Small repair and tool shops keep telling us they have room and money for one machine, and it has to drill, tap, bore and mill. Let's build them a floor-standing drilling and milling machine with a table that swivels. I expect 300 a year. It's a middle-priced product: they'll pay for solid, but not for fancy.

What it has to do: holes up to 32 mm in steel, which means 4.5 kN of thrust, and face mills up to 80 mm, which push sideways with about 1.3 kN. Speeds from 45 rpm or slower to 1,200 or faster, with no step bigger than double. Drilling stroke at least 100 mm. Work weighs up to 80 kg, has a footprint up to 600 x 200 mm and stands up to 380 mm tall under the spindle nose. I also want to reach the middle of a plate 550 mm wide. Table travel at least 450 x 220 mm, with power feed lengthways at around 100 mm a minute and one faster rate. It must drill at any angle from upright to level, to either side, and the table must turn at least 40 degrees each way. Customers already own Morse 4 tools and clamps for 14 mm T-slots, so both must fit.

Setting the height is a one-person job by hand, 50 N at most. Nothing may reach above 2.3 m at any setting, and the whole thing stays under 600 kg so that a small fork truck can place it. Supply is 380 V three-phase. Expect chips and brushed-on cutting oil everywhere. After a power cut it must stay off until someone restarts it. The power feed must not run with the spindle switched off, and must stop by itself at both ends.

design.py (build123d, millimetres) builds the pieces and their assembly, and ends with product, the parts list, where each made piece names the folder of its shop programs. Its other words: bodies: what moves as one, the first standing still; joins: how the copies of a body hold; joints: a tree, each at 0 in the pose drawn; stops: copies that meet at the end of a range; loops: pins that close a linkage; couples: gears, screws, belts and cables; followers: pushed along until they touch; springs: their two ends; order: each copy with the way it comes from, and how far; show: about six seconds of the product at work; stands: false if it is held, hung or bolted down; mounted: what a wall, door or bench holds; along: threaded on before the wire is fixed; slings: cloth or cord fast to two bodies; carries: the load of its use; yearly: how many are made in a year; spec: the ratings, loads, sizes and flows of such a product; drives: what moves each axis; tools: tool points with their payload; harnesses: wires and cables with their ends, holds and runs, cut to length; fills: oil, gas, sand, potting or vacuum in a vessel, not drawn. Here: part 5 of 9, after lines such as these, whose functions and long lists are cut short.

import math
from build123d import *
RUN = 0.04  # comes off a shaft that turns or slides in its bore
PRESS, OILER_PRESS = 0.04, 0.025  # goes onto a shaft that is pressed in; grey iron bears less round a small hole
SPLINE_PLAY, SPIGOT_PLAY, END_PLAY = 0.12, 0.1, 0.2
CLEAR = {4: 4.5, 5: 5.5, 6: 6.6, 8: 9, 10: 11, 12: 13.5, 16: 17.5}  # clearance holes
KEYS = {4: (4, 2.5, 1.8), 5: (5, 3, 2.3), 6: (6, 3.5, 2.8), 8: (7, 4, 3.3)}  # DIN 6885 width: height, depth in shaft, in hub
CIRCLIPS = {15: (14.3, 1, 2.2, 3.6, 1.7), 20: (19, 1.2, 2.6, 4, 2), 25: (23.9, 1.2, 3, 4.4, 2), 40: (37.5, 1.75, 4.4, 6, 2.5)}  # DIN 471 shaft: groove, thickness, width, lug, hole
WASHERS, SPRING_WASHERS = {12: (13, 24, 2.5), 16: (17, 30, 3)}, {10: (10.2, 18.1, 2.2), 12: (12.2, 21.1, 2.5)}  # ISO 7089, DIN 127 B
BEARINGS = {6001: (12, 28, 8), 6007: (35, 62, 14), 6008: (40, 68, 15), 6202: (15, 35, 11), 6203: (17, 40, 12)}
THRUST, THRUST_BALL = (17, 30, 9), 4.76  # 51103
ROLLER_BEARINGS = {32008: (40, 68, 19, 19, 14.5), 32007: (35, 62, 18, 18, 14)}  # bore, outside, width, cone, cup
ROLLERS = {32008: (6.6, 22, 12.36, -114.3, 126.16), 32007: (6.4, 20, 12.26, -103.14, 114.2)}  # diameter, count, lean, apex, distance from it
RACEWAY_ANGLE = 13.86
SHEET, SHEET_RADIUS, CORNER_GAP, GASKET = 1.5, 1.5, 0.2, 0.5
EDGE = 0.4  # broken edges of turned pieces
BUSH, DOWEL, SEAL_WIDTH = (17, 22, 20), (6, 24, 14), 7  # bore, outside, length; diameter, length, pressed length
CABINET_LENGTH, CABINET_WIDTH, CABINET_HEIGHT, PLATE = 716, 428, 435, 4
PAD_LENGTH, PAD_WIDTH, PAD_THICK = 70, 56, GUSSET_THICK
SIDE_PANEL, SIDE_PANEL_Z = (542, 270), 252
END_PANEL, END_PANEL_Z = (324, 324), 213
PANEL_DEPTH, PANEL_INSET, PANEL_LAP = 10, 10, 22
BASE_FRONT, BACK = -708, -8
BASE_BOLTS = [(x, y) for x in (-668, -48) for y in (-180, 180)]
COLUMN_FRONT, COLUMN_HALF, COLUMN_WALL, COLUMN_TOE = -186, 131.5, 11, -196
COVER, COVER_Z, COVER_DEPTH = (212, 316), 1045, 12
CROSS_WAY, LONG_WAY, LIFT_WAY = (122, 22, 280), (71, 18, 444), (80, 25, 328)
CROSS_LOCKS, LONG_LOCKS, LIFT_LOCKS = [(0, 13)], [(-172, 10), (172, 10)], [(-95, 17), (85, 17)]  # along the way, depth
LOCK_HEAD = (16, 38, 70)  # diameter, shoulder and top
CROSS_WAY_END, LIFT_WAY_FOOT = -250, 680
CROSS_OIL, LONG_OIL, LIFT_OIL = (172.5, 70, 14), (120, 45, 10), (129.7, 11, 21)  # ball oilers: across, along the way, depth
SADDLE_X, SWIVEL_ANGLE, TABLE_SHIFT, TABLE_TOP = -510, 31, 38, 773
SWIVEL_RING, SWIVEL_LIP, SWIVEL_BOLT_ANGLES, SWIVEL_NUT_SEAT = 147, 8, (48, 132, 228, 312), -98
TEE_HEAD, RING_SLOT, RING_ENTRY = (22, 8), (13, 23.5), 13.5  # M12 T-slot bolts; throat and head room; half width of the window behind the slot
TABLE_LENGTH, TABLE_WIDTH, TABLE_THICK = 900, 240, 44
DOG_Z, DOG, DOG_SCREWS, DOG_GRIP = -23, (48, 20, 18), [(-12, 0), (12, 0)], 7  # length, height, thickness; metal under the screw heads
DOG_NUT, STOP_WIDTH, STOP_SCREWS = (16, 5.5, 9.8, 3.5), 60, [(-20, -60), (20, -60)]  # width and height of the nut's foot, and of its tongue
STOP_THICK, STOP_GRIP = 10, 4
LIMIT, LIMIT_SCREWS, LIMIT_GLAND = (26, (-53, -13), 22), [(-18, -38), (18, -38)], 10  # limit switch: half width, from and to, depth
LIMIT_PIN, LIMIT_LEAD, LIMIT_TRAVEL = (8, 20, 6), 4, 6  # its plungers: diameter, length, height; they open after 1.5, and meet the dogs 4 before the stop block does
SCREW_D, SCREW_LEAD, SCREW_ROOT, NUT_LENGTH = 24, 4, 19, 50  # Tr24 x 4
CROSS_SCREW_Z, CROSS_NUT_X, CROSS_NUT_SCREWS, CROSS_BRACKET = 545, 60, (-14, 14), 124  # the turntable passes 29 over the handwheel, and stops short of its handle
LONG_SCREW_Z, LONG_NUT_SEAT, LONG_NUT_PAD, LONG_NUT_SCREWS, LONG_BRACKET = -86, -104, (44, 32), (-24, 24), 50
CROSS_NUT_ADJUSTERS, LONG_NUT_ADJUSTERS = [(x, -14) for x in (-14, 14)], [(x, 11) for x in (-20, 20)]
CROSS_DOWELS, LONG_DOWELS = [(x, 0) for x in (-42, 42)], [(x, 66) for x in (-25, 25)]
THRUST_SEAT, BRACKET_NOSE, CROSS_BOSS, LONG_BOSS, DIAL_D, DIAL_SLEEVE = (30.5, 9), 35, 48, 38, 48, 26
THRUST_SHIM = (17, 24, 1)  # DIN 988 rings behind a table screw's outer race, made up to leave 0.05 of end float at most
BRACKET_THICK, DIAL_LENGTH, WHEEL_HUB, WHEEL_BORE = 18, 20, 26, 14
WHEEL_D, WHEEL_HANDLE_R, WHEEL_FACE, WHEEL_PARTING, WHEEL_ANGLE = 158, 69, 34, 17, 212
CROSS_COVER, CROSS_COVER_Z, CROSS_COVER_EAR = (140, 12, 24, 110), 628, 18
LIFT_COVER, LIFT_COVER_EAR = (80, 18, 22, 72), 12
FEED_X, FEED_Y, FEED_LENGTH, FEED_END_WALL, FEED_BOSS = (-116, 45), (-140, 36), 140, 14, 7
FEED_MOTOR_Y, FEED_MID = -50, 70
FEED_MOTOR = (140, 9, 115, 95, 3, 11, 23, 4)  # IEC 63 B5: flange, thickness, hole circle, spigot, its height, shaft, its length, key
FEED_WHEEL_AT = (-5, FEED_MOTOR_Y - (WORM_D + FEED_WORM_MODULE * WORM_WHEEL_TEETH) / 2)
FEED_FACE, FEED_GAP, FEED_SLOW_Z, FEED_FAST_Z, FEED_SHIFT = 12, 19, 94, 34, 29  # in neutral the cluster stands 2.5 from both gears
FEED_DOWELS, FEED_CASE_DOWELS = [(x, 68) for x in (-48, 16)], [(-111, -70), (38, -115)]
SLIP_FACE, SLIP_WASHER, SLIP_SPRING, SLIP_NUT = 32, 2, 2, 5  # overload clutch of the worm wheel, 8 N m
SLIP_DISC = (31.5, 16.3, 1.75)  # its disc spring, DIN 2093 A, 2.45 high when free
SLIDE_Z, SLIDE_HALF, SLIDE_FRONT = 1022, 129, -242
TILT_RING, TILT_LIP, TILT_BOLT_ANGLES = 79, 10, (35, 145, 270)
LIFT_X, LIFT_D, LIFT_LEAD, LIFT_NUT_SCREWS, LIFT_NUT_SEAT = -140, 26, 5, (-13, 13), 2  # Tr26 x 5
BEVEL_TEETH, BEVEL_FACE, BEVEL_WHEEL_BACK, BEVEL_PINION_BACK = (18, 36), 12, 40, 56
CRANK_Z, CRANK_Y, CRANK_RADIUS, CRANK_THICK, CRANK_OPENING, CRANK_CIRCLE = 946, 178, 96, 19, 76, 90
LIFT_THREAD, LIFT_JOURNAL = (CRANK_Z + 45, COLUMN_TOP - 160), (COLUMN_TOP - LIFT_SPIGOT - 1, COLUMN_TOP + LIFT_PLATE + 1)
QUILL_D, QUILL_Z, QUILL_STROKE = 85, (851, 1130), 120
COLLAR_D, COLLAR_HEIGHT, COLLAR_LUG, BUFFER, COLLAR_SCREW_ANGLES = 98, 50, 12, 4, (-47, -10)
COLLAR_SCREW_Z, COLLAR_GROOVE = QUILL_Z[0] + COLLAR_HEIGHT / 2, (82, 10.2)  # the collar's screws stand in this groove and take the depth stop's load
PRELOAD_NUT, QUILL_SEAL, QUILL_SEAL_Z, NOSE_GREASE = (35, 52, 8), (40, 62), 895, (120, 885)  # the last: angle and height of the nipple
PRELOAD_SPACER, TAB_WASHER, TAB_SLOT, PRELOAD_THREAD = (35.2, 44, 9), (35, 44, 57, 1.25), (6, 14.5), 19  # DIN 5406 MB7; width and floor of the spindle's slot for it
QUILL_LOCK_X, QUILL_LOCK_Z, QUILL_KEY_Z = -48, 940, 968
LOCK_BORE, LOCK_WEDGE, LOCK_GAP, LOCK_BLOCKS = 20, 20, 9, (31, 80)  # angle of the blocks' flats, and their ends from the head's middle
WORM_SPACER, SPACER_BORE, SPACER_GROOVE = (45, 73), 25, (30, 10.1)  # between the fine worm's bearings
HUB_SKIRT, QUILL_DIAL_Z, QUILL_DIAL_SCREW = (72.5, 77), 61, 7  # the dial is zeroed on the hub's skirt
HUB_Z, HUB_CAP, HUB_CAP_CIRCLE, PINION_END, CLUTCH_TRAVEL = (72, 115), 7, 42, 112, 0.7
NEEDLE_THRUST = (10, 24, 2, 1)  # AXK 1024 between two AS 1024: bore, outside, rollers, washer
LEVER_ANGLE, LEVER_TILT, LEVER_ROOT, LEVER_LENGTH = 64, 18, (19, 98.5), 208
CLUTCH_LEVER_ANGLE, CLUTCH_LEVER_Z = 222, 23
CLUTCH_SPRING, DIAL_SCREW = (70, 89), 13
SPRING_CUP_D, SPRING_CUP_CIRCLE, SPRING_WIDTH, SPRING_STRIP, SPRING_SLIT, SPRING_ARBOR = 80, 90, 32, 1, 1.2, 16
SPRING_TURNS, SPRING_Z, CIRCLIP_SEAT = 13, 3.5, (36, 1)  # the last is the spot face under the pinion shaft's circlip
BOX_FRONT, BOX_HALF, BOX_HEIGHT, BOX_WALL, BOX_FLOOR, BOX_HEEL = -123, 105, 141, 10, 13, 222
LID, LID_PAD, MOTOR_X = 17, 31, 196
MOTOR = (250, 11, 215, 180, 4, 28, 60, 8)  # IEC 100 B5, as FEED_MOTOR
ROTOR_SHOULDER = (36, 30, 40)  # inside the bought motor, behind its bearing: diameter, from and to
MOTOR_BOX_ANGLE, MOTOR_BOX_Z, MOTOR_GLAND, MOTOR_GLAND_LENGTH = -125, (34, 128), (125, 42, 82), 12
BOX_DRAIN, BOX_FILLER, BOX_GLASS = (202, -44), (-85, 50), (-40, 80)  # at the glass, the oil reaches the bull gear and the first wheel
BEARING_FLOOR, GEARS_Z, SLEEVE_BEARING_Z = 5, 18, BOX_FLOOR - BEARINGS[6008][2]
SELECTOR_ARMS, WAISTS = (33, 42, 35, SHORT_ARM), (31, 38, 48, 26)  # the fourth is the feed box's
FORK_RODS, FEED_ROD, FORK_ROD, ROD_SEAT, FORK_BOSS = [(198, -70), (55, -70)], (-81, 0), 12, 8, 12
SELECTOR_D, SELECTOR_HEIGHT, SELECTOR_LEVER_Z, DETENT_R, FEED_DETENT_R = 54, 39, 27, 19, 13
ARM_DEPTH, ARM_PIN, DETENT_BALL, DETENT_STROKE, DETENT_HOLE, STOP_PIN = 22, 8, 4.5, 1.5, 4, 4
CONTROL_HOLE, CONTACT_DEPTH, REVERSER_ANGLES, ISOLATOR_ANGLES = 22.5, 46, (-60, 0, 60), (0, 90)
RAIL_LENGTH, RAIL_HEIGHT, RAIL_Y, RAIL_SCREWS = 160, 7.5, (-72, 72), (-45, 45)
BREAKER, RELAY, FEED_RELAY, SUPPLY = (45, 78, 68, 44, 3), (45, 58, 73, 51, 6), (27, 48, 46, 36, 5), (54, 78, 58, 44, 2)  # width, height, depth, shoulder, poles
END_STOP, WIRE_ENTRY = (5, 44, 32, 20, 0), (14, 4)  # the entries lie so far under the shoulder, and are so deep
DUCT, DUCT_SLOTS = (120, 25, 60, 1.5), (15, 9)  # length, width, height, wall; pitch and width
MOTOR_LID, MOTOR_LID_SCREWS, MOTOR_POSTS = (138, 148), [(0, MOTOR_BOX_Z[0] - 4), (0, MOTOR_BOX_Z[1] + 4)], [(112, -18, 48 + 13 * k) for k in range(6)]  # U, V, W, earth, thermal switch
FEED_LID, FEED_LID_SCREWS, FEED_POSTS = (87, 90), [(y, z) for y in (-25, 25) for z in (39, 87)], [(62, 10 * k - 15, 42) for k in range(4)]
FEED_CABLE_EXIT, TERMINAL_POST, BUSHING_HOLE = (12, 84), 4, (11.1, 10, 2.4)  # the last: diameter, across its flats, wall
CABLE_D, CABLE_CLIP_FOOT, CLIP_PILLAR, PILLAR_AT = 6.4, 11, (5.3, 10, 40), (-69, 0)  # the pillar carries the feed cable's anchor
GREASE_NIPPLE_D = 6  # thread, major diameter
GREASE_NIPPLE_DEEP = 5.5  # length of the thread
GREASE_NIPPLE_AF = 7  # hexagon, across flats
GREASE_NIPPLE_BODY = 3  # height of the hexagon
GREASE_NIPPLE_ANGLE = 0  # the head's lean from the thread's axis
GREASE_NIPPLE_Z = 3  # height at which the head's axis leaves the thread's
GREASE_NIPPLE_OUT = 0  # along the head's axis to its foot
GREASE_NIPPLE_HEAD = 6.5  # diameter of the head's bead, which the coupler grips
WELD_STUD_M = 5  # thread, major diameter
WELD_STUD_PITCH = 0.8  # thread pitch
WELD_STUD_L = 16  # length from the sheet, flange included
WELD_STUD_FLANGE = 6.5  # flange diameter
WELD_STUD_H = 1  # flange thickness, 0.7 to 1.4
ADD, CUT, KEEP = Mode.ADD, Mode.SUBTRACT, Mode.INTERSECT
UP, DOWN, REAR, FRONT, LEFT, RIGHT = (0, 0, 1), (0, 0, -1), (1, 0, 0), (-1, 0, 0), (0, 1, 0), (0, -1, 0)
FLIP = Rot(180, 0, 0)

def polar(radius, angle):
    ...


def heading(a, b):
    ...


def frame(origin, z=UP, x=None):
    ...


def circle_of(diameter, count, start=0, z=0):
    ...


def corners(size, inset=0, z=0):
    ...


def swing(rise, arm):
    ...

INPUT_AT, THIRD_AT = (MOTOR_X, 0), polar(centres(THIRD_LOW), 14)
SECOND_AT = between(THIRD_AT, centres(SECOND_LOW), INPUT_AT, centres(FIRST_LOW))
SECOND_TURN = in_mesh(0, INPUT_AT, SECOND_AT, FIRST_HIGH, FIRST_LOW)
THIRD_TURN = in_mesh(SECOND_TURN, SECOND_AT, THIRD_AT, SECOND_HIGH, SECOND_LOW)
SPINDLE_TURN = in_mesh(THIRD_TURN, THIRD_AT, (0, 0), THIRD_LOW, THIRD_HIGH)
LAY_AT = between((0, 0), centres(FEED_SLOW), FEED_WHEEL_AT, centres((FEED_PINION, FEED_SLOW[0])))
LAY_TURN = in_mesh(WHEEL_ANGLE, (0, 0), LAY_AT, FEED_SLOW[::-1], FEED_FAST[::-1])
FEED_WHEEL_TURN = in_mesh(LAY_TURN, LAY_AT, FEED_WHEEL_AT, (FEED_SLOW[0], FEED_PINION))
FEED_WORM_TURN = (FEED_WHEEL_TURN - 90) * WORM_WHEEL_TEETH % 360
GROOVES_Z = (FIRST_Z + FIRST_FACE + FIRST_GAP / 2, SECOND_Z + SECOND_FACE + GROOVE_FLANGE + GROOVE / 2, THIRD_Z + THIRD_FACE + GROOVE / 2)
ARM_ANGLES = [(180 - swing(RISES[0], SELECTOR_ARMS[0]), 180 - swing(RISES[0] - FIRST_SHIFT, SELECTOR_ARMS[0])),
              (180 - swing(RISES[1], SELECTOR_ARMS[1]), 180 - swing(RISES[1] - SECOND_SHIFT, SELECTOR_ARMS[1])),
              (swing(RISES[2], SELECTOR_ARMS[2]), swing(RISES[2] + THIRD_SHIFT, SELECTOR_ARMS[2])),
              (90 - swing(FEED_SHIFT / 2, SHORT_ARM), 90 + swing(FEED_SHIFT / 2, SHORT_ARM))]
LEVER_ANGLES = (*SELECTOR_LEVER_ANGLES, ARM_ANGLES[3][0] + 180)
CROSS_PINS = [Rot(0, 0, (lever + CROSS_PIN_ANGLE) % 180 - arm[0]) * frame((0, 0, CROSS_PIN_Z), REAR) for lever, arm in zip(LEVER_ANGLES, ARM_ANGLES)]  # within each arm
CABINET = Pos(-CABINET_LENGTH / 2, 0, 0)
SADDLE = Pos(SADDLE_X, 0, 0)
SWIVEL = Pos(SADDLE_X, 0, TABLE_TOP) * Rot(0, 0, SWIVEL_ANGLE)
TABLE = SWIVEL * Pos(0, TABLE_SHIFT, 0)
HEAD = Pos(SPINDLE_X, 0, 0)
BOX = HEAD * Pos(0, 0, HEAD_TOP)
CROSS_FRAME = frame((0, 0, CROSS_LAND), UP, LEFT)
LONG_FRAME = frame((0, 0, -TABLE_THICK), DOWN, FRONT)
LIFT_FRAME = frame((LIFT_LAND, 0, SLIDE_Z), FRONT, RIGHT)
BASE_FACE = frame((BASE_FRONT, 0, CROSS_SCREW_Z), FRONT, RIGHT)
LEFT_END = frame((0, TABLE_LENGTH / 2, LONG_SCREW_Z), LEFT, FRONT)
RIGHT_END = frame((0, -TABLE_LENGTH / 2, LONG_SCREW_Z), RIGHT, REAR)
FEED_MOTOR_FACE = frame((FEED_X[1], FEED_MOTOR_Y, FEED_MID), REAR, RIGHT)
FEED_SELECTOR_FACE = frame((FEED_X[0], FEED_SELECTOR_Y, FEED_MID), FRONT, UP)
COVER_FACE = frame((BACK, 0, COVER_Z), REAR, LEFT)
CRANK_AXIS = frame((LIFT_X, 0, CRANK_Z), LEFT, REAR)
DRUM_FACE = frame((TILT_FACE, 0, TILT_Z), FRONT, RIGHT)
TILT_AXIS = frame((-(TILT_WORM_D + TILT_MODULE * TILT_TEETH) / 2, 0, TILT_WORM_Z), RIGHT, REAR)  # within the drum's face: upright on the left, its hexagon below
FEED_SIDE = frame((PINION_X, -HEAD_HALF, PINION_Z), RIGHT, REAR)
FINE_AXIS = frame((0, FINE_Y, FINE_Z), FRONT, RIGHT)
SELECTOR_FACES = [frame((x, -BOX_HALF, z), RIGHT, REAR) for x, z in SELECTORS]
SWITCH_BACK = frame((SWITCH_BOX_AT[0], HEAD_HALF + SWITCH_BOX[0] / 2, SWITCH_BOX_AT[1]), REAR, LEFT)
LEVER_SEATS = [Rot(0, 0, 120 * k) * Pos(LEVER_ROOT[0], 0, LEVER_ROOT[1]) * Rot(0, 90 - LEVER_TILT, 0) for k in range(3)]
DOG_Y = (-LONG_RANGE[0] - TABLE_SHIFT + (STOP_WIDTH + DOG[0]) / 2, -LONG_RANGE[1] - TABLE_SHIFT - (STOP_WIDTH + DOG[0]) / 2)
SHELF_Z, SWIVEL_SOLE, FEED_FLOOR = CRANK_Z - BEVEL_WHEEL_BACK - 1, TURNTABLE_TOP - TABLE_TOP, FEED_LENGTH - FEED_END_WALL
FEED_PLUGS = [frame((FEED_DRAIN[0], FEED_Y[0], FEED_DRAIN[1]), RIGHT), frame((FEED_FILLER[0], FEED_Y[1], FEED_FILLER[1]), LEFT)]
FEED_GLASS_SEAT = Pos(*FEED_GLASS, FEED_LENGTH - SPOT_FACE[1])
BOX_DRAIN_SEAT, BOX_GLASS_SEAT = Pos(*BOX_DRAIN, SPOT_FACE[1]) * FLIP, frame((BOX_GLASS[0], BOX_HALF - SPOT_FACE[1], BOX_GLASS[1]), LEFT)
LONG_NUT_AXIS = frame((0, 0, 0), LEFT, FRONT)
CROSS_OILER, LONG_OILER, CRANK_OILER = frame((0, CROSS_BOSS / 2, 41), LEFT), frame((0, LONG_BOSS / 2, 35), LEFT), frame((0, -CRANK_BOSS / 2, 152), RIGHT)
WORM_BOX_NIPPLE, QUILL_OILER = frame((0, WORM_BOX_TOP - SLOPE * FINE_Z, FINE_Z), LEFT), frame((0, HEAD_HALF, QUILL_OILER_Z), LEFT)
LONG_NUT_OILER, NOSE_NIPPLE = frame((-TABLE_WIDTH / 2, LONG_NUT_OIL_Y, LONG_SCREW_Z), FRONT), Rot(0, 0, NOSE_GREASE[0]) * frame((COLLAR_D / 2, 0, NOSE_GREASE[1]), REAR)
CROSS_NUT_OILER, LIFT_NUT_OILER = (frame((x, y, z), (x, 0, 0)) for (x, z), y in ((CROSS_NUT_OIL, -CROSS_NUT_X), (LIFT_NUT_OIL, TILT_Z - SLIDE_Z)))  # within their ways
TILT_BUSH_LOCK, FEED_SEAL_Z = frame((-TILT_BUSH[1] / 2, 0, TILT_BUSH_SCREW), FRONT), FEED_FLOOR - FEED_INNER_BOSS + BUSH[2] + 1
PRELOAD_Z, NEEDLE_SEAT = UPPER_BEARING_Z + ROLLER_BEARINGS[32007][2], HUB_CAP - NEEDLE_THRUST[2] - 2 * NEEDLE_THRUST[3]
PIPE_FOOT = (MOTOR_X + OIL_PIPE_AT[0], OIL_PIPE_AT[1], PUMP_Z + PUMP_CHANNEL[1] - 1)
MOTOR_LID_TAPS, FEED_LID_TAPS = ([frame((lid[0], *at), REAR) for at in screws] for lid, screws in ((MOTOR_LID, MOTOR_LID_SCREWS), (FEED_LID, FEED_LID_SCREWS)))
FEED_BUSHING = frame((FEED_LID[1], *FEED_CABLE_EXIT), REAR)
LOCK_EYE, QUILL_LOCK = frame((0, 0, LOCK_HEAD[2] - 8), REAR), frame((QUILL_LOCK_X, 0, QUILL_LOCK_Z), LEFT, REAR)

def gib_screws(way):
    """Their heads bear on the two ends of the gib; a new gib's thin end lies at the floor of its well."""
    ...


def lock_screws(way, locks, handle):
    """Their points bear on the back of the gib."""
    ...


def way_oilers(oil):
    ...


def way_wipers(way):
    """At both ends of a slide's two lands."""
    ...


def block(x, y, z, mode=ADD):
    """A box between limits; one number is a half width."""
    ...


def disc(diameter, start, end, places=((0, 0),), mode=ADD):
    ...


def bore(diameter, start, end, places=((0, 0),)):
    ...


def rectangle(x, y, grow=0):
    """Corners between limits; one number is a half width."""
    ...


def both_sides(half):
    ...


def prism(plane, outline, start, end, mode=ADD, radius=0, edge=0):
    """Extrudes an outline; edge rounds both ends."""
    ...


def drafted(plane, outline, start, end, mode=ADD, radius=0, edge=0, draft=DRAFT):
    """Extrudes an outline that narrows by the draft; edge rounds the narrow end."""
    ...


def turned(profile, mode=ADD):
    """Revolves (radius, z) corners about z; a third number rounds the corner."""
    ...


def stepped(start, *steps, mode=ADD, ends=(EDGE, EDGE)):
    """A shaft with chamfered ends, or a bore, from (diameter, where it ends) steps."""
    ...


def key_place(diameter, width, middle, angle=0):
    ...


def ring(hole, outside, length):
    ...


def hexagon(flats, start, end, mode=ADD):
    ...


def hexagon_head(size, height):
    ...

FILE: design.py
def tee_bolt(length):  # M12, with the square head of DIN 787
    width, height = TEE_HEAD
    with BuildPart() as bolt:
        prism(Plane.XY, rectangle(width / 2, width / 2), 0, height, radius=2)
        stepped(-length, (12, 1))
    return bolt.part


def hexagon_nut(size):  # ISO 4032
    with BuildPart() as nut:
        hexagon_head(size, {5: 4.7, 8: 6.8, 12: 10.8}[size])
        bore(size, 0, size)
    return nut.part


def make_wheel_nut():  # DIN 1587 M10
    with BuildPart() as nut:
        hexagon_head(10, 8)
        turned([(0, 8), (7.6, 8), (7.6, 20, 7.3), (0, 20)])
        bore(10, 0, 12)
    return nut.part


def spring_washer(size):  # DIN 127 B, pressed flat
    hole, outside, thickness = SPRING_WASHERS[size]
    with BuildPart() as washer:
        add(ring(hole, outside, thickness))
        block((0, outside), 0.5, thickness, CUT)
    return washer.part


def set_screw(size, length, dog=0):  # ISO 4026; with a dog point, ISO 4028
    with BuildPart() as screw:
        stepped(-length, *([(7, dog - length)] if dog else []), (size, 0))
        hexagon(size / 2, -size / 2.5, 0, CUT)
    return screw.part


def pin(diameter, start, end):
    with BuildPart() as rod:
        stepped(start, (diameter, end))
    return rod.part


def key(width, length):  # DIN 6885 A
    with BuildPart() as part:
        with BuildSketch():
            SlotOverall(length, width)
        extrude(amount=KEYS[width][0])
    return part.part


def slotted_nut(size, outside, height):  # DIN 981
    with BuildPart() as nut:
        stepped(0, (outside, height))
        bore(size, 0, height)
        with PolarLocations(outside / 2, 4):
            block(2, 2.5, (0, height), CUT)
    return nut.part


def make_tab_washer():  # DIN 5406, one tab bent up into a slot of the nut
    (hole, rim, outside, thick), slot = TAB_WASHER, PRELOAD_NUT[1] / 2 - 2
    with BuildPart() as washer:
        disc(rim, 0, thick)
        with PolarLocations(0, 13):
            block((hole / 2, outside / 2), 2.4, (0, thick))
        bore(hole, 0, thick)
        block((TAB_SLOT[1] + 0.5, rim / 2 - 1), TAB_SLOT[0] / 2 - 0.1, (0, thick))
        block((slot + thick, outside), 2.4, (0, thick), CUT)
        block((slot, slot + thick), 2.4, (0, outside / 2 - slot))
    return washer.part


def make_needle_cage():  # DIN 5405
    hole, outside, roller, _ = NEEDLE_THRUST
    with BuildPart() as cage:
        turned(rectangle((hole / 2 + 0.05, outside / 2), (0.2 * roller, 0.8 * roller)))
        with PolarLocations(0, 12):
            disc(roller, hole / 2 + 1.5, outside / 2 - 1, [frame((0, 0, roller / 2), REAR)])
    return cage.part


def circlip(shaft):  # DIN 471
    groove, thickness, width, lug, hole = CIRCLIPS[shaft]
    reach = groove / 2 + lug
    with BuildPart() as clip:
        disc(groove + 1.6 * width, 0, thickness, [(0, 0.2 * width)])
        block(3 * hole, (-shaft, 0), (0, thickness))
        disc(2 * reach, 0, thickness, mode=KEEP)
        bore(groove, 0, thickness)
        block(hole, (-shaft, 0), (0, thickness), CUT)
        bore(hole, 0, thickness, [polar(reach - hole, side * swing(2 * hole, reach - hole) - 90) for side in (-1, 1)])
    return clip.part


def shaft_seal(shaft, housing):  # DIN 3760 A, the open side toward the oil
    case = [(0.6, 0), (0, 0.7), (0, 6.3), (0.6, 7), (1.4, 7), (1.8, 6.6), (1.8, 2)]
    lip = [(2.1, 2), (1.7, 2.9), (2.1, 3.9), (2.9, 4.6), (2.1, 5.3), (2.5, 5.6), (2.5, 6.2), (2.1, 6.6), (1.6, 6.6), (0, 5), (1.4, 2), (1.5, 0)]
    with BuildPart() as seal:
        turned([*((housing / 2 - r, z) for r, z in case), *((shaft / 2 + r, z) for r, z in lip)])
    return seal.part


def make_slip_spring():  # pressed down by the nuts
    outside, hole, thickness = SLIP_DISC
    with BuildPart() as spring:
        turned([(outside / 2, 0), (outside / 2, thickness), (hole / 2, SLIP_SPRING), (hole / 2, SLIP_SPRING - thickness)])
    return spring.part


def make_selector_seal():  # O-ring 9.3 x 1.5, squeezed by a fifth
    with BuildPart() as seal:
        Torus(5.4, 0.75)
    return seal.part


def inner_ring(number):
    hole, outside, width = BEARINGS[number]
    return ring(hole, hole + 0.32 * (outside - hole), width)


def outer_ring(number):
    hole, outside, width = BEARINGS[number]
    return ring(hole + 0.32 * (outside - hole) + 0.1, outside, width)


def thrust_washer(on_shaft):
    (hole, outside, height), ball = THRUST, THRUST_BALL
    thick = (height - 0.55 * ball) / 2
    with BuildPart() as washer:
        turned(rectangle((hole / 2, outside / 2 - 0.1) if on_shaft else (hole / 2 + 0.5, outside / 2), (0, thick)))
        with Locations((0, 0, height / 2 + 0.02 * ball - 0.02)):
            Torus((hole + outside) / 4, 0.52 * ball, mode=CUT)
    return washer.part


def thrust_balls():
    (hole, outside, _), ball = THRUST, THRUST_BALL
    track = (hole + outside) / 4
    with BuildPart() as cage:
        turned(rectangle((track - 0.58 * ball, track + 0.58 * ball), (-0.175 * ball, 0.175 * ball)))
        with PolarLocations(track, 13):
            Sphere(ball / 2)
    return cage.part


def roller_cup(number):
    _, outside, _, _, cup = ROLLER_BEARINGS[number]
    track = lambda z: RUN + (z - ROLLERS[number][3]) * math.tan(math.radians(RACEWAY_ANGLE))
    with BuildPart() as part:
        turned([(track(0), 0), (outside / 2, 0, 1), (outside / 2, cup), (track(cup), cup)])
    return part.part


def roller_cone(number):
    """The inner ring with its rollers."""
    (hole, outside, width, cone, _), (roller, count, lean, apex, distance) = ROLLER_BEARINGS[number], ROLLERS[number]
    slope = lambda angle: math.tan(math.radians(angle))
    track = lambda z: 0.05 + (z - apex) * slope(2 * lean - RACEWAY_ANGLE)
    low, high = width - 0.87 * cone, width - 0.19 * cone
    ribs = track(low) + 0.12 * roller, track(high) + 0.35 * roller
    with BuildPart() as part:
        turned([(hole / 2, width - cone), (ribs[0], width - cone), (ribs[0], low), (track(low), low), (track(high), high), (ribs[1], high), (ribs[1], width), (hole / 2, width, 1)])
        with PolarLocations(0, count), Locations(Pos(0, 0, apex) * Rot(0, lean, 0) * Pos(0, 0, distance)):
            Cone(*((distance + side * (high - low) / 2) * slope(RACEWAY_ANGLE - lean) for side in (-1, 1)), high - low)
        turned([((hole + outside) / 4 + r * roller + z * slope(lean), (low + high) / 2 + z) for r, z in rectangle((0.08, 0.2), (-0.41 * cone, 0.41 * cone))])  # cage
    return part.part


def make_ball_knob():  # DIN 319 C40, M10
    with BuildPart() as knob:
        with Locations((0, 0, 17)):
            Sphere(20)
        block(20, 20, (-4, 0), CUT)
        bore(10, 0, 18)
    return knob.part


def make_lever_grip():
    with BuildPart() as grip:
        turned([(0, 0), (7, 0), (9.5, 28, 3), (0, 28)])
        bore(8, 0, 14)
    return grip.part


def handle(size, diameter, length):
    with BuildPart() as grip:
        turned([(0, -14), (size / 2, -14), (size / 2, 0), (0.4 * diameter, 0), (0.36 * diameter, 0.2 * length, 40), (diameter / 2, 0.75 * length, 80), (0.45 * diameter, length, 0.35 * diameter), (0, length)])
    return grip.part


def make_oiler():
    with BuildPart() as oiler:
        turned([(0, -7), (4 + OILER_PRESS / 2, -7), (4 + OILER_PRESS / 2, 0), (4.75, 0), (4.75, 2.5, 1.5), (0, 2.5)])
    return oiler.part


def make_grease_nipple_nipple():
    lean = math.radians(GREASE_NIPPLE_ANGLE)
    along = (math.sin(lean), 0, math.cos(lean))
    with BuildPart() as nipple:
        Cylinder(GREASE_NIPPLE_D / 2, GREASE_NIPPLE_DEEP, align=(Align.CENTER, Align.CENTER, Align.MAX))
        chamfer(nipple.edges().group_by(Axis.Z)[0], 0.6)
        with BuildSketch():
            RegularPolygon(GREASE_NIPPLE_AF / 2, 6, major_radius=False, rotation=30)  # a flat faces +x
        extrude(amount=GREASE_NIPPLE_BODY)
        with BuildSketch(Plane(origin=(0, 0, GREASE_NIPPLE_Z), x_dir=(along[2], 0, -along[0]), z_dir=(0, -1, 0))):  # half the head
            f = GREASE_NIPPLE_OUT
            Polygon((0, 0), (3, 0), (3, f), (2.45, f + 1.4), (2.45, f + 2.8), (GREASE_NIPPLE_HEAD / 2, f + 3.8), (GREASE_NIPPLE_HEAD / 2, f + 4.9), (1.6, f + 7.5), (0, f + 7.5), align=None)
        revolve(axis=Axis((0, 0, GREASE_NIPPLE_Z), along))
        with Locations(Plane(origin=(0, 0, GREASE_NIPPLE_Z), x_dir=(along[2], 0, -along[0]), z_dir=along).offset(GREASE_NIPPLE_OUT + 7.5)):
            Cylinder(1, 1, mode=Mode.SUBTRACT)
            with Locations((0, 0, -0.9)):
                Sphere(0.9)  # the ball that closes it
        with Locations((0, 0, -GREASE_NIPPLE_DEEP)):
            Cylinder(1.25, GREASE_NIPPLE_DEEP + GREASE_NIPPLE_Z, align=(Align.CENTER, Align.CENTER, Align.MIN), mode=Mode.SUBTRACT)
    return nipple.part


def spring_pin(diameter, length):  # ISO 8752, as its hole closes it
    with BuildPart() as sleeve:
        stepped(0, (diameter + PRESS, length))
        bore(0.6 * diameter, 0, length)
        block((0, diameter), 0.25, (0, length), CUT)
    return sleeve.part


def make_panel_nut():  # DIN 929, M6
    with BuildPart() as nut:
        hexagon(11, -5, 0)
        disc(7.9, 0, 0.75)
        bore(6, -5, 0.75)
    return nut.part


def make_weld_stud_stud():
    up = (Align.CENTER, Align.CENTER, Align.MIN)
    with BuildPart() as stud:
        Cylinder(WELD_STUD_FLANGE / 2, WELD_STUD_H, align=up)
        chamfer(stud.edges().group_by(Axis.Z)[-1], 0.25 * WELD_STUD_H)
        Cylinder(WELD_STUD_M / 2 - 0.33 * WELD_STUD_PITCH, 2, align=up)  # plain neck, where the rolled thread runs out
        with Locations((0, 0, 2)):
            Cylinder(WELD_STUD_M / 2, WELD_STUD_L - 2, align=up)  # the thread, at its major diameter
        chamfer(stud.edges().group_by(Axis.Z)[-1], 0.6 * WELD_STUD_PITCH)
    return stud.part


def make_oil_plug():  # DIN 908, M16 x 1.5
    with BuildPart() as plug:
        turned([(0, -12), (7, -12), (8, -11), (8, -2.25), (6.8, -2.25), (6.8, 0), (10.5, 0), (10.5, 2.5), (10, 3), (0, 3)])
        hexagon(8, -4.5, 3, CUT)
    return plug.part


def make_breather():  # a filler plug M16 x 1.5 that lets air out through the sides of its head
    with BuildPart() as plug:
        hexagon(21, 0, 7)
        stepped(-12, (16, -2.25), (13.6, 1), ends=(1, EDGE))
        bore(6, -12, 5)
        bore(2, -11, 11, [frame((0, 0, 3.5), LEFT)])
    return plug.part


def make_sight_glass():  # M16 x 1.5
    with BuildPart() as glass:
        hexagon(21, 0, 7)
        disc(16, -9, 0)
        bore(14, 5, 7)
    return glass.part


def make_return_spring():
    """A spiral of half turns, with a tang at each end. Wound up two turns at 1.88 N m each, it lifts quill and tool, which take 3.3; 1040 MPa at full stroke."""
    first, last, halves = SPRING_ARBOR / 2 + 1, SPRING_CUP_D / 2 - 4, 2 * SPRING_TURNS
    reach = lambda k: first + (last - first) * k / halves
    with BuildPart() as spring:
        with BuildSketch():
            with BuildLine():
                for off in (-SPRING_STRIP / 2, SPRING_STRIP / 2):
                    for k in range(halves):
                        CenterArc(((-1) ** k * (reach(k) - reach(k + 1)) / 2, 0), (reach(k) + reach(k + 1)) / 2 + off, 180 * (k % 2), 180)
                for r in (first, last):
                    Line((r - SPRING_STRIP / 2, 0), (r + SPRING_STRIP / 2, 0))
            make_face()
        extrude(amount=SPRING_WIDTH)
        for tang in ((-6, first + SPRING_STRIP / 2), (last - SPRING_STRIP / 2, SPRING_CUP_D / 2)):
            block(tang, SPRING_STRIP / 2, (0, SPRING_WIDTH))
    return spring.part


def motor_flange(sizes, hole):
    flange, thick, circle, spigot, height = sizes[:5]
    stepped(-height, (spigot, 0), (flange, thick))
    bore(hole, 0, thick, circle_of(circle, 4, 45))


def motor_shaft(sizes, key_length):
    diameter, length, width = sizes[5:]
    with BuildPart() as shaft:
        stepped(-length, (diameter, 40))
        with Locations(key_place(diameter, width, key_length / 2 + 2 - length)):
            add(key(width, key_length))
    return shaft.part


def motor_fins(core, tips, start, end, pitch, count):
    """Four banks of parallel fins."""
    with BuildSketch(Plane.XY.offset(start)) as section:
        with PolarLocations(0, 2, 0, 180), GridLocations(0, pitch, 1, count):
            Rectangle(tips, 3)
        Circle(tips / 2, mode=KEEP)
        Circle(core / 2)
    add(extrude(section.sketch, end - start, mode=Mode.PRIVATE))


def terminal_room(floor, rim, half, ends, taps, lug, posts):
    """The inside of a terminal box: bosses for the lid's screws, and the board with its posts."""
    prism(Plane.YZ, rectangle(half, ends), floor, rim, CUT, 4)
    disc(lug[0], -lug[1], 0, taps)
    bore(4, -10, 0, taps)
    (top, *first), (_, *last) = posts[0], posts[-1]
    prism(Plane.YZ, rectangle(*zip(first, last), 5), floor, top)
    disc(TERMINAL_POST, 0, 8, [frame(at, REAR) for at in posts])


def make_spindle_motor():
    shoulder, start, end = ROTOR_SHOULDER
    with BuildPart() as motor:
        motor_flange(MOTOR, 14.5)
        block(MOTOR[0], BOX_HALF, 20, KEEP)
        turned([(0, 11), (78, 11), (80, 20), (87, 24), (87, 34), (0, 34)])  # end shield
        turned([(0, 222), (98.5, 222), (98.5, 263), (96, 266), (94, 298, 12), (72, 323, 10), (0, 323)])  # fan cowl
        for radius in range(20, 65, 11):
            turned(rectangle((radius, radius + 6), (319, 323)), CUT)
        with Locations(Rot(0, 0, MOTOR_BOX_ANGLE)):
            motor_fins(160, 186, 34, 222, 11, 10)
            with PolarLocations(0, 4, 45):  # lugs of the tie bolts, and pads for feet
                for z in ((22, 46), (62, 104), (160, 186), (210, 222)):
                    block((76, 94), 9 if z[0] in (22, 210) else 14, z)
                for z in (93, 173):
                    disc(16, 90, 98, [frame((0, 0, z), REAR)])
                bore(7, 86, 98, [frame((0, 0, z), REAR) for z in (71, 93, 173)])
                disc(9, 90, 101.5, [frame((0, 0, 248), REAR)])
            for z in (90, 165):  # ejector bosses on a middle fin of each free bank
                disc(6, z, z + 16, [Rot(0, 0, angle) * Pos(90, -5.5) for angle in (90, 180, 270)])
            block((70, 108), 38, (34, 124))  # terminal box
            prism(Plane.YZ, rectangle(MOTOR_GLAND[1], MOTOR_BOX_Z), 108, MOTOR_LID[0], radius=12)
            terminal_room(100, MOTOR_LID[0], 35, (40, 121), MOTOR_LID_TAPS, (13, 11), MOTOR_POSTS)
            bore(20, -9, 0, [frame(MOTOR_GLAND, LEFT)])
        stepped(-MOTOR[4], (MOTOR[5] + 0.2, start - 0.1), (shoulder + 0.2, end + 0.1), mode=CUT)
    return motor.part


def make_spindle_motor_shaft():
    """The motor's own bearing carries it by its shoulder; its end stands free in the input shaft."""
    with BuildPart() as shaft:
        add(motor_shaft(MOTOR, 50))
        disc(*ROTOR_SHOULDER)
    return shaft.part


def make_spindle_motor_lid():
    rim, face = MOTOR_LID
    with BuildPart() as lid:
        drafted(Plane.YZ, rectangle(MOTOR_GLAND[1], MOTOR_BOX_Z), rim, face, radius=12, edge=2, draft=20)
        drafted(Plane.YZ, rectangle(28, (42, 120)), rim, face - 3, CUT, 6, draft=20)
        disc(13, 0, 3, MOTOR_LID_TAPS)
        with Locations(*MOTOR_LID_TAPS):
            stepped(0, (CLEAR[4], 3), (9, face - rim), mode=CUT)
    return lid.part


def make_feed_motor():
    with BuildPart() as motor:
        motor_flange(FEED_MOTOR, 10)
        turned([(0, 9), (46, 9), (48, 23.5), (56, 25), (56, 30), (0, 30)])  # end shield
        motor_fins(108, 126, 28, 132, 12, 6)
        turned([(0, 132), (65, 132), (65, 180, 16), (48, 201, 5), (0, 201)])  # fan cowl
        with BuildSketch(Plane.XY.offset(198)):
            with GridLocations(9, 22, 9, 4):
                Rectangle(5, 18)
            Circle(43, mode=KEEP)
        extrude(amount=3, mode=CUT)
        with PolarLocations(0, 4):
            disc(7, 60, 67.5, [frame((0, 0, 141), REAR)])
        block(18, (-61, -50), (28, 132))  # pad and rating plate
        block(12, (-64, -60), (60, 114))
        prism(Plane.YZ, rectangle(32, (30, 96)), 44, FEED_LID[0], radius=6)  # terminal box
        terminal_room(57, FEED_LID[0], 29, (33, 93), FEED_LID_TAPS, (9, 30), FEED_POSTS)
        bore(FEED_MOTOR[5] + 0.2, -FEED_MOTOR[4], 40.1)
    return motor.part


def bushing_neck():
    diameter, flats, wall = BUSHING_HOLE
    with BuildPart() as neck:
        disc(diameter, -wall, 0)
        block(diameter, flats / 2, wall, KEEP)
    return neck.part


def make_cord_bushing():  # its two halves clamp the cable as it snaps in
    wall = BUSHING_HOLE[2]
    with BuildPart() as bushing:
        add(bushing_neck())
        disc(14, 0, 5)
        turned([(0, -wall - 3), (4.8, -wall - 3), (6, -wall), (0, -wall)])
        bore(6.4, -wall - 3, 5)
    return bushing.part


def make_feed_motor_lid():
    with BuildPart() as lid:
        drafted(Plane.YZ, rectangle(32, (30, 96)), *FEED_LID, radius=6, edge=2)
        bore(CLEAR[4], 0, 4, FEED_LID_TAPS)
        add(FEED_BUSHING * bushing_neck(), mode=CUT)
        bore(14, -4, -BUSHING_HOLE[2], [FEED_BUSHING])
    return lid.part


def gland(size, passage, hole, flats, length):
    with BuildPart() as body:
        hexagon(flats, 0, 5)
        turned([(0, -9), (size / 2, -9), (size / 2, 7), (flats / 2, 7), (flats / 2, length, 3), (0, length)])
        stepped(-9, (passage, 0), (hole, length), mode=CUT)
    return body.part


def gland_nut(size, flats):
    with BuildPart() as nut:
        hexagon(flats, -5, 0)
        bore(size, -5, 0)
    return nut.part


def p_clip(diameter, foot):
    with BuildPart() as clip:
        axis = [frame((0, 0, diameter / 2 + 1.5), LEFT)]
        disc(diameter + 2.8, -6, 6, axis)
        block((0, foot + 6), 6, (0, 1.6))
        bore(diameter, -6, 6, axis)
        bore(CLEAR[5], 0, 2, [(foot, 0)])
    return clip.part


def pleats(sizes, length):
    """Coated fabric, folded along x between two steel flanges."""
    half, depth, folds, _ = sizes
    ridge = [(1 + (length - 3) * k / (2 * folds), depth * (k % 2)) for k in range(2 * folds + 1)]
    prism(Plane.XZ, [*((x, z * (1 - 2 / depth)) for x, z in ridge), *((x, z * (1 - 2 / depth) + 2) for x, z in ridge[::-1])], -half, half)
    for x in (0, length - 2):
        block((x, x + 2), half, (0, depth))


def make_cross_way_cover():
    length = COLUMN_FRONT - SADDLE_X - CROSS_WAY[2] / 2
    with BuildPart() as cover:
        pleats(CROSS_COVER, length)
        with Locations(*[frame((x, side * CROSS_COVER[3], CROSS_COVER_EAR), REAR, LEFT) for x in (0, length - 2) for side in (-1, 1)]):
            block(9, (-CROSS_COVER_EAR, 6), (0, 2))
            bore(CLEAR[5], 0, 2)
    return cover.part

def make_lift_way_cover():
    half, depth, _, screws = LIFT_COVER
    length = SLIDE_Z - LIFT_WAY[2] / 2 - LIFT_WAY_FOOT - 2 * LIFT_COVER_EAR
    with BuildPart() as cover:
        pleats(LIFT_COVER, length)
        block((0, 2), half + 13, (0, depth))
        bore(CLEAR[5], 0, 2, [frame((0, side * (half + 7), depth / 2), REAR) for side in (-1, 1)])
        block((length - 2, length + 2 * LIFT_COVER_EAR), screws + 10, 1)
        bore(CLEAR[5], -1, 1, [(length + LIFT_COVER_EAR, side * screws) for side in (-1, 1)])
    return cover.part


def grommet(wall):
    with BuildPart() as bush:
        stepped(-wall - 1, (11, -wall), (10, 0), (12, 1), ends=(0.8, EDGE))
        bore(6.4, -wall - 1, 1)
    return bush.part


def make_tie_mount():
    with BuildPart() as mount:
        prism(Plane.XY, rectangle(9.5, 9.5), 0, 1.5, radius=2)
        block(4, 4, (1.5, 4.5))
        block(4, 2, (1.5, 3.3), CUT)
    return mount.part


def duct_section():
    """The outside of the duct's right wall, with the groove that the lid's lip snaps into."""
    half, height = DUCT[1] / 2, DUCT[2]
    return [(half, height - 5), (half - 0.6, height - 4), (half, height - 3), (half, height)]


def make_duct():
    (length, width, height, wall), (pitch, slot) = DUCT, DUCT_SLOTS
    with BuildPart() as duct:
        prism(Plane.YZ, both_sides([(width / 2, 0), *duct_section(), (width / 2 - wall, height), (width / 2 - wall, 1)]), -length / 2, length / 2)
        with GridLocations(pitch, 0, length // pitch, 1):
            block(slot / 2, width, (10, height), CUT)
        bore(CLEAR[4], 0, 1, [(x, 0) for x in RAIL_SCREWS])
    return duct.part


def make_duct_lid():
    length, width, height, wall = DUCT
    with BuildPart() as lid:
        prism(Plane.YZ, both_sides([*duct_section()[::-1], (width / 2 + wall, height - 5), (width / 2 + wall, height + wall, 1)]), -length / 2, length / 2)
    return lid.part


def make_rail():  # EN 60715, 35 x 7.5
    with BuildPart() as rail:
        prism(Plane.YZ, both_sides([(13.5, 0), (13.5, RAIL_HEIGHT - 1), (17.5, RAIL_HEIGHT - 1), (17.5, RAIL_HEIGHT), (12.5, RAIL_HEIGHT), (12.5, 1)]), -RAIL_LENGTH / 2, RAIL_LENGTH / 2)
        bore(CLEAR[4], 0, 1, [(x, 0) for x in RAIL_SCREWS])
    return rail.part


def rail_device(width, height, depth, shoulder, poles):
    """Clips over a rail whose face is z = 0; wires enter from +y and -y, under the wells of their screws."""
    with BuildPart() as device:
        prism(Plane.YZ, both_sides([(height / 2, -4), (height / 2, shoulder, 2), (0.28 * height, shoulder), (0.28 * height, depth, 2)]), -width / 2, width / 2)
        prism(Plane.YZ, both_sides([(17, -4), (17, -1), (17.5, -1), (17.5, 0)]), -width, width, CUT)
        for x in pole_places(width, poles):
            size = min(6, 0.75 * width / poles)
            bore(size, shoulder - 4, shoulder, [(x, side * (height / 2 - 6)) for side in (-1, 1)])
            bore(size, -WIRE_ENTRY[1], 0, [frame((x, side * height / 2, shoulder - WIRE_ENTRY[0]), (0, side, 0)) for side in (-1, 1)])
    return device.part


def pole_places(width, poles):
    return [width * ((k + 0.5) / poles - 0.5) for k in range(poles)]


def motor_breaker():
    """With its on and off keys, and the dial of the tripping current."""
    front = BREAKER[2]
    with BuildPart() as breaker:
        add(rail_device(*BREAKER))
        with Locations((-10, -9), (10, -9)):
            prism(Plane.XY, rectangle(7, 7), front, front + 4, radius=1.5)
        with Locations((-10, 11)):
            turned(rectangle((4.5, 5.5), (front - 2, front)), CUT)
            block(3.5, 0.5, (front - 1.5, front), CUT)
    return breaker.part


def contact_block(width, wall=SHEET):
    """Screws onto a switch's neck from behind the panel; its stages are stacked."""
    with BuildPart() as contacts:
        prism(Plane.XY, rectangle(width / 2 - 1, width / 2 - 1), -CONTACT_DEPTH, -wall, radius=2)
        for start, end in ((-16, -wall), *((10 * k - CONTACT_DEPTH, 10 * k + 9 - CONTACT_DEPTH) for k in range(3))):
            prism(Plane.XY, rectangle(width / 2, width / 2), start, end, radius=3)
        bore(22, -14, 0)
    return contacts.part


def panel_device(positions=(), ground=0):
    """Neck of a switch in a 22 hole, with a bezel or a plate that marks its positions; the panel's face is z = 0."""
    with BuildPart() as body:
        disc(29.5, 0, 5)
        if positions:
            prism(Plane.XY, rectangle(24, 24), 0, 5, radius=3)
            with Locations(*(Rot(0, 0, angle) for angle in positions)):
                block(0.5, (17, 22), (4.6, 5), CUT)
        if ground:
            disc(ground, 0, 1)
        disc(22, -14, 0)
        bore(10.1, -12, 5)
    return body.part


def switch_knob(padlock=False):
    with BuildPart() as knob:
        stepped(-12, (10, 5.2), (30, 11))
        prism(Plane.XY, rectangle((-5, 5), (-17, 21)), 10, 27, radius=4)
        if padlock:
            bore(7, -5, 5, [frame((0, -8, 19), REAR)])
    return knob.part


def push_head(diameter, height):
    with BuildPart() as head:
        turned([(0, -8), (5, -8), (5, 9), (diameter / 2, 9), (diameter / 2, height, diameter / 6), (0, height)])
    return head.part


def make_limit_switch():
    """A plunger at each end opens the contact of its own direction; the two share a core, and the cable leaves by a gland below."""
    half, (low, high), depth = LIMIT
    with BuildPart() as body:
        prism(Plane.XY, rectangle(half, (low, high)), 0, depth, radius=3)
        bore(4.3, 0, depth, LIMIT_SCREWS)
        bore(LIMIT_PIN[0] + 0.1, 6, half, [frame((0, DOG_Z, LIMIT_PIN[2]), side) for side in (FRONT, REAR)])
        with Locations(frame((0, low, depth / 2), RIGHT)):
            hexagon(15, 0, LIMIT_GLAND)
            bore(CABLE_D, -8, LIMIT_GLAND)
    return body.part


def make_plunger_body():  # M8 x 16
    with BuildPart() as body:
        disc(8, -16, 0)
        chamfer(body.edges().filter_by(GeomType.CIRCLE), 0.64)
        stepped(-9.9, (DETENT_BALL + 0.1, -0.27), (DETENT_BALL - 0.06, 0), mode=CUT)
        block(4, 0.6, (-16, -14.5), CUT)
    return body.part


def make_plunger_ball():
    with BuildPart() as ball:
        with Locations((0, 0, DETENT_STROKE - DETENT_BALL / 2)):
            Sphere(DETENT_BALL / 2)
    return ball.part


# ---- Places of the copies
def lift(z):
    return Pos(0, 0, z)


def within(outer, places, z=0):
    """The places within one frame or several, each raised by z."""
    return [o * (p if isinstance(p, Location) else Pos(*p)) * lift(z) for o in (outer if isinstance(outer, list) else [outer]) for p in places]


def rail_row(rail, start, *devices):
    """Side by side along a rail."""
    return within(rail, [(start + sum(sizes[0] for sizes in devices[:k]) + device[0] / 2, 0) for k, device in enumerate(devices)], RAIL_HEIGHT)


def fit(part, places, then=Location()):
    return [place * then * part for place in places]


HALVES = [CABINET, CABINET * Rot(0, 0, 180)]
SIDE_WALLS = within(HALVES, [frame((0, -CABINET_WIDTH / 2, 0), RIGHT, REAR)])
END_WALLS = within(HALVES, [frame((CABINET_LENGTH / 2, 0, 0), REAR, LEFT)])
SIDE_PANELS, END_PANELS = within(SIDE_WALLS, [(0, SIDE_PANEL_Z)], PANEL_DEPTH), within(END_WALLS, [(0, END_PANEL_Z)], PANEL_DEPTH)
REAR_COVER = COVER_FACE * lift(COVER_DEPTH)
PANEL_SCREWS, COVER_SCREWS = within(SIDE_PANELS, corners(SIDE_PANEL, PANEL_INSET)) + within(END_PANELS, corners(END_PANEL, PANEL_INSET)), within(REAR_COVER, corners(COVER, PANEL_INSET))
BASE_WASHERS = within(within(lift(CABINET_HEIGHT - PAD_THICK), BASE_BOLTS), [FLIP])
FEED = TABLE * RIGHT_END
LAYSHAFT, WHEEL_SHAFT = FEED * Pos(*LAY_AT) * Rot(0, 0, LAY_TURN), FEED * Pos(*FEED_WHEEL_AT) * Rot(0, 0, FEED_WHEEL_TURN)
LONG_SCREW, CROSS_SCREW = FEED * Rot(0, 0, WHEEL_ANGLE), BASE_FACE * Rot(0, 0, 180)
FEED_ROTOR = FEED * FEED_MOTOR_FACE * Rot(0, 0, FEED_WORM_TURN)
DIALS = [CROSS_SCREW * lift(CROSS_BRACKET), LONG_SCREW * lift(-TABLE_LENGTH - LONG_BRACKET) * FLIP, LONG_SCREW * lift(FEED_LENGTH + FEED_BOSS + END_PLAY)]
WHEELS = within(DIALS, [lift(DIAL_LENGTH)])
LIFT_AXIS = Pos(LIFT_X, 0, 0)
THRUSTS = [face * place for face, (low, high) in ((BASE_FACE, (0, CROSS_BRACKET - THRUST_SHIM[2])), (TABLE * LEFT_END, (0, LONG_BRACKET - THRUST_SHIM[2])), (LIFT_AXIS, LIFT_JOURNAL))
           for place in (lift(low + THRUST[2]) * FLIP, lift(high - THRUST[2]))]
DOGS = within(TABLE, [frame((-TABLE_WIDTH / 2, y, DOG_Z), FRONT, RIGHT) for y in DOG_Y])
STOP = SWIVEL * frame((-TABLE_WIDTH / 2, 0, 0), FRONT, RIGHT)
LIMIT_PINS = within(STOP, [frame((side * (STOP_WIDTH / 2 + LIMIT_LEAD), DOG_Z, STOP_THICK + LIMIT_PIN[2]), (side, 0, 0)) for side in (-1, 1)])
LIMIT_ENTRY = STOP * frame((0, LIMIT[1][0], STOP_THICK + LIMIT[2] / 2), RIGHT, REAR)
WAYS = [SADDLE * CROSS_FRAME, SWIVEL * LONG_FRAME, LIFT_FRAME]
LOCKS = [*within(WAYS[0], lock_screws(CROSS_WAY, CROSS_LOCKS, 150)), *within(WAYS[1], lock_screws(LONG_WAY, LONG_LOCKS, 60)),
         *within(WAYS[2], lock_screws(LIFT_WAY, LIFT_LOCKS, 164)), HEAD * QUILL_LOCK * lift(LOCK_BLOCKS[1] - LOCK_HEAD[1]) * Rot(0, 0, 190)]
QUILL_FEED = HEAD * FEED_SIDE
PINION, FINE = QUILL_FEED * Rot(0, 0, LEVER_ANGLE), QUILL_FEED * FINE_AXIS
WORM_BEARINGS = within(FINE, [lift(WORM_SPACER[0] - BEARINGS[6202][2]), lift(WORM_SPACER[1])])
CLUTCH = QUILL_FEED * lift(HUB_Z[1] + HUB_CAP) * Rot(0, 0, CLUTCH_LEVER_ANGLE)
LEVERS, QUILL_DIAL = within(PINION, LEVER_SEATS), QUILL_FEED * lift(QUILL_DIAL_Z) * Rot(0, 0, 180)
NIPPLES = [QUILL_FEED * WORM_BOX_NIPPLE, HEAD * NOSE_NIPPLE]
QUILL_KEY = HEAD * frame((4 - QUILL_D / 2 - 16, 0, QUILL_KEY_Z), FRONT)
COLLAR_SCREWS = [HEAD * Rot(0, 0, a) * frame((COLLAR_GROOVE[0] / 2 + 8, 0, COLLAR_SCREW_Z), REAR) for a in COLLAR_SCREW_ANGLES]
INPUT, SECOND, THIRD, SLEEVE = (BOX * Pos(*at) * Rot(0, 0, turn) for at, turn in ((INPUT_AT, 0), (SECOND_AT, SECOND_TURN), (THIRD_AT, THIRD_TURN), ((0, 0), SPINDLE_TURN)))
SHAFT_BEARINGS = [*within([INPUT, SECOND, THIRD], [lift(BEARING_FLOOR)]), *within([SECOND, THIRD], [lift(BOX_HEIGHT)])]
FEED_BEARINGS = within([LAYSHAFT, WHEEL_SHAFT], [lift(FEED_FLOOR), lift(BRACKET_THICK - BEARINGS[6001][2])])
MOTOR_SEAT = INPUT * lift(BOX_HEIGHT + LID_PAD)
MOTOR_STUDS = within(MOTOR_SEAT, circle_of(MOTOR[2], 4, 45), MOTOR[1])
FEED_STUDS = within(FEED * FEED_MOTOR_FACE, circle_of(FEED_MOTOR[2], 4, 45), FEED_MOTOR[1])
FACES = [*within(BOX, SELECTOR_FACES), FEED * FEED_SELECTOR_FACE]
HUBS = [face * Rot(0, 0, angle) for face, angle in zip(FACES, LEVER_ANGLES)]
HUB_LEVERS = within(HUBS, [frame((0, 0, SELECTOR_LEVER_Z), REAR)])
CLUTCH_LEVER = CLUTCH * frame((0, 0, CLUTCH_LEVER_Z), REAR)
ARMS = [face * Rot(0, 0, angles[0]) * lift(-ARM_DEPTH) for face, angles in zip(FACES, ARM_ANGLES)]
ARM_CROSS_PINS = [arm * place for arm, place in zip(ARMS, CROSS_PINS)]
ARM_PINS = [arm * Pos(radius, 0, -4.5) for arm, radius in zip(ARMS, SELECTOR_ARMS)]
FORKS = [*(BOX * Pos(*FORK_RODS[k > 0], z) for k, z in enumerate(GROOVES_Z)), FEED * Pos(*FEED_ROD, FEED_MID + FEED_SHIFT / 2) * Rot(0, 0, -90)]
DETENTS, STOP_PINS = ([hub * Pos(side * radius, 0, 0) for hub, radius in zip(HUBS, (DETENT_R, DETENT_R, DETENT_R, FEED_DETENT_R))] for side in (-1, 1))
OILERS = [*(place for outer, oil in zip(WAYS, (CROSS_OIL, LONG_OIL, LIFT_OIL)) for place in within(outer, way_oilers(oil))),
          BASE_FACE * CROSS_OILER, TABLE * LEFT_END * LONG_OILER, CRANK_AXIS * CRANK_OILER, HEAD * QUILL_OILER,
          WAYS[0] * CROSS_NUT_OILER, SWIVEL * LONG_NUT_OILER, WAYS[2] * LIFT_NUT_OILER]
WIPERS = [place for outer, sizes in zip(WAYS, (CROSS_WAY, LONG_WAY, LIFT_WAY)) for place in within(outer, way_wipers(sizes), -0.5)]
BUSHES = [*within([BASE_FACE, BASE_FACE * lift(CROSS_BRACKET - THRUST_SHIM[2]) * FLIP, TABLE * LEFT_END], [lift(THRUST_SEAT[1] + 0.5)]), FEED * lift(FEED_SEAL_Z - BUSH[2] - 0.5),
          LIFT_AXIS * lift(CRANK_Z - BEVEL_WHEEL_BACK - END_PLAY) * FLIP, CRANK_AXIS * lift(BEVEL_PINION_BACK + END_PLAY), CRANK_AXIS * lift(CRANK_Y - END_PLAY) * FLIP,
          LIFT_AXIS * lift((sum(LIFT_JOURNAL) - BUSH[2]) / 2)]
DOWELS = [*within(BASE_FACE, CROSS_DOWELS), *within(TABLE * LEFT_END, LONG_DOWELS), *within(FEED, FEED_DOWELS)]
CROSS_NUT, LONG_NUT = BASE_FACE * lift(BASE_FRONT - SADDLE_X - CROSS_NUT_X) * Rot(0, 180, 0), SWIVEL * lift(LONG_SCREW_Z)  # the cross nut is set from behind, under the way cover
ADJUSTERS = within(CROSS_NUT, CROSS_NUT_ADJUSTERS, NUT_LENGTH / 2) + within(LONG_NUT * LONG_NUT_AXIS, LONG_NUT_ADJUSTERS, NUT_LENGTH / 2)
DIAL_SCREWS = within(DIALS, [frame(((DIAL_SLEEVE - RUN) / 2 + 10, 0, DIAL_SCREW + 0.5), REAR)])
PLUGS = [*within(FEED, FEED_PLUGS), BOX * BOX_DRAIN_SEAT, BOX * Pos(*BOX_FILLER, BOX_HEIGHT + LID)]
GLASSES = [FEED * FEED_GLASS_SEAT, BOX * BOX_GLASS_SEAT]
GIB_SCREWS = [place for way, sizes in zip(WAYS, (CROSS_WAY, LONG_WAY, LIFT_WAY)) for place in within(way, gib_screws(sizes))]
SWIVEL_BOLTS = within(SWIVEL, [polar(SWIVEL_RING, a) for a in SWIVEL_BOLT_ANGLES])
TILT_BOLTS = within(DRUM_FACE, [polar(TILT_RING, a) for a in TILT_BOLT_ANGLES])
TILTER, PIPE = DRUM_FACE * TILT_AXIS, BOX * Pos(*PIPE_FOOT) * Rot(0, 0, heading(PIPE_FOOT, THIRD_AT))
PRELOAD = HEAD * Rot(0, 0, SPINDLE_TURN) * lift(PRELOAD_Z)
NEEDLES = PINION * lift(HUB_Z[1] + NEEDLE_SEAT + NEEDLE_THRUST[3])
SWITCHES = HEAD * SWITCH_BACK
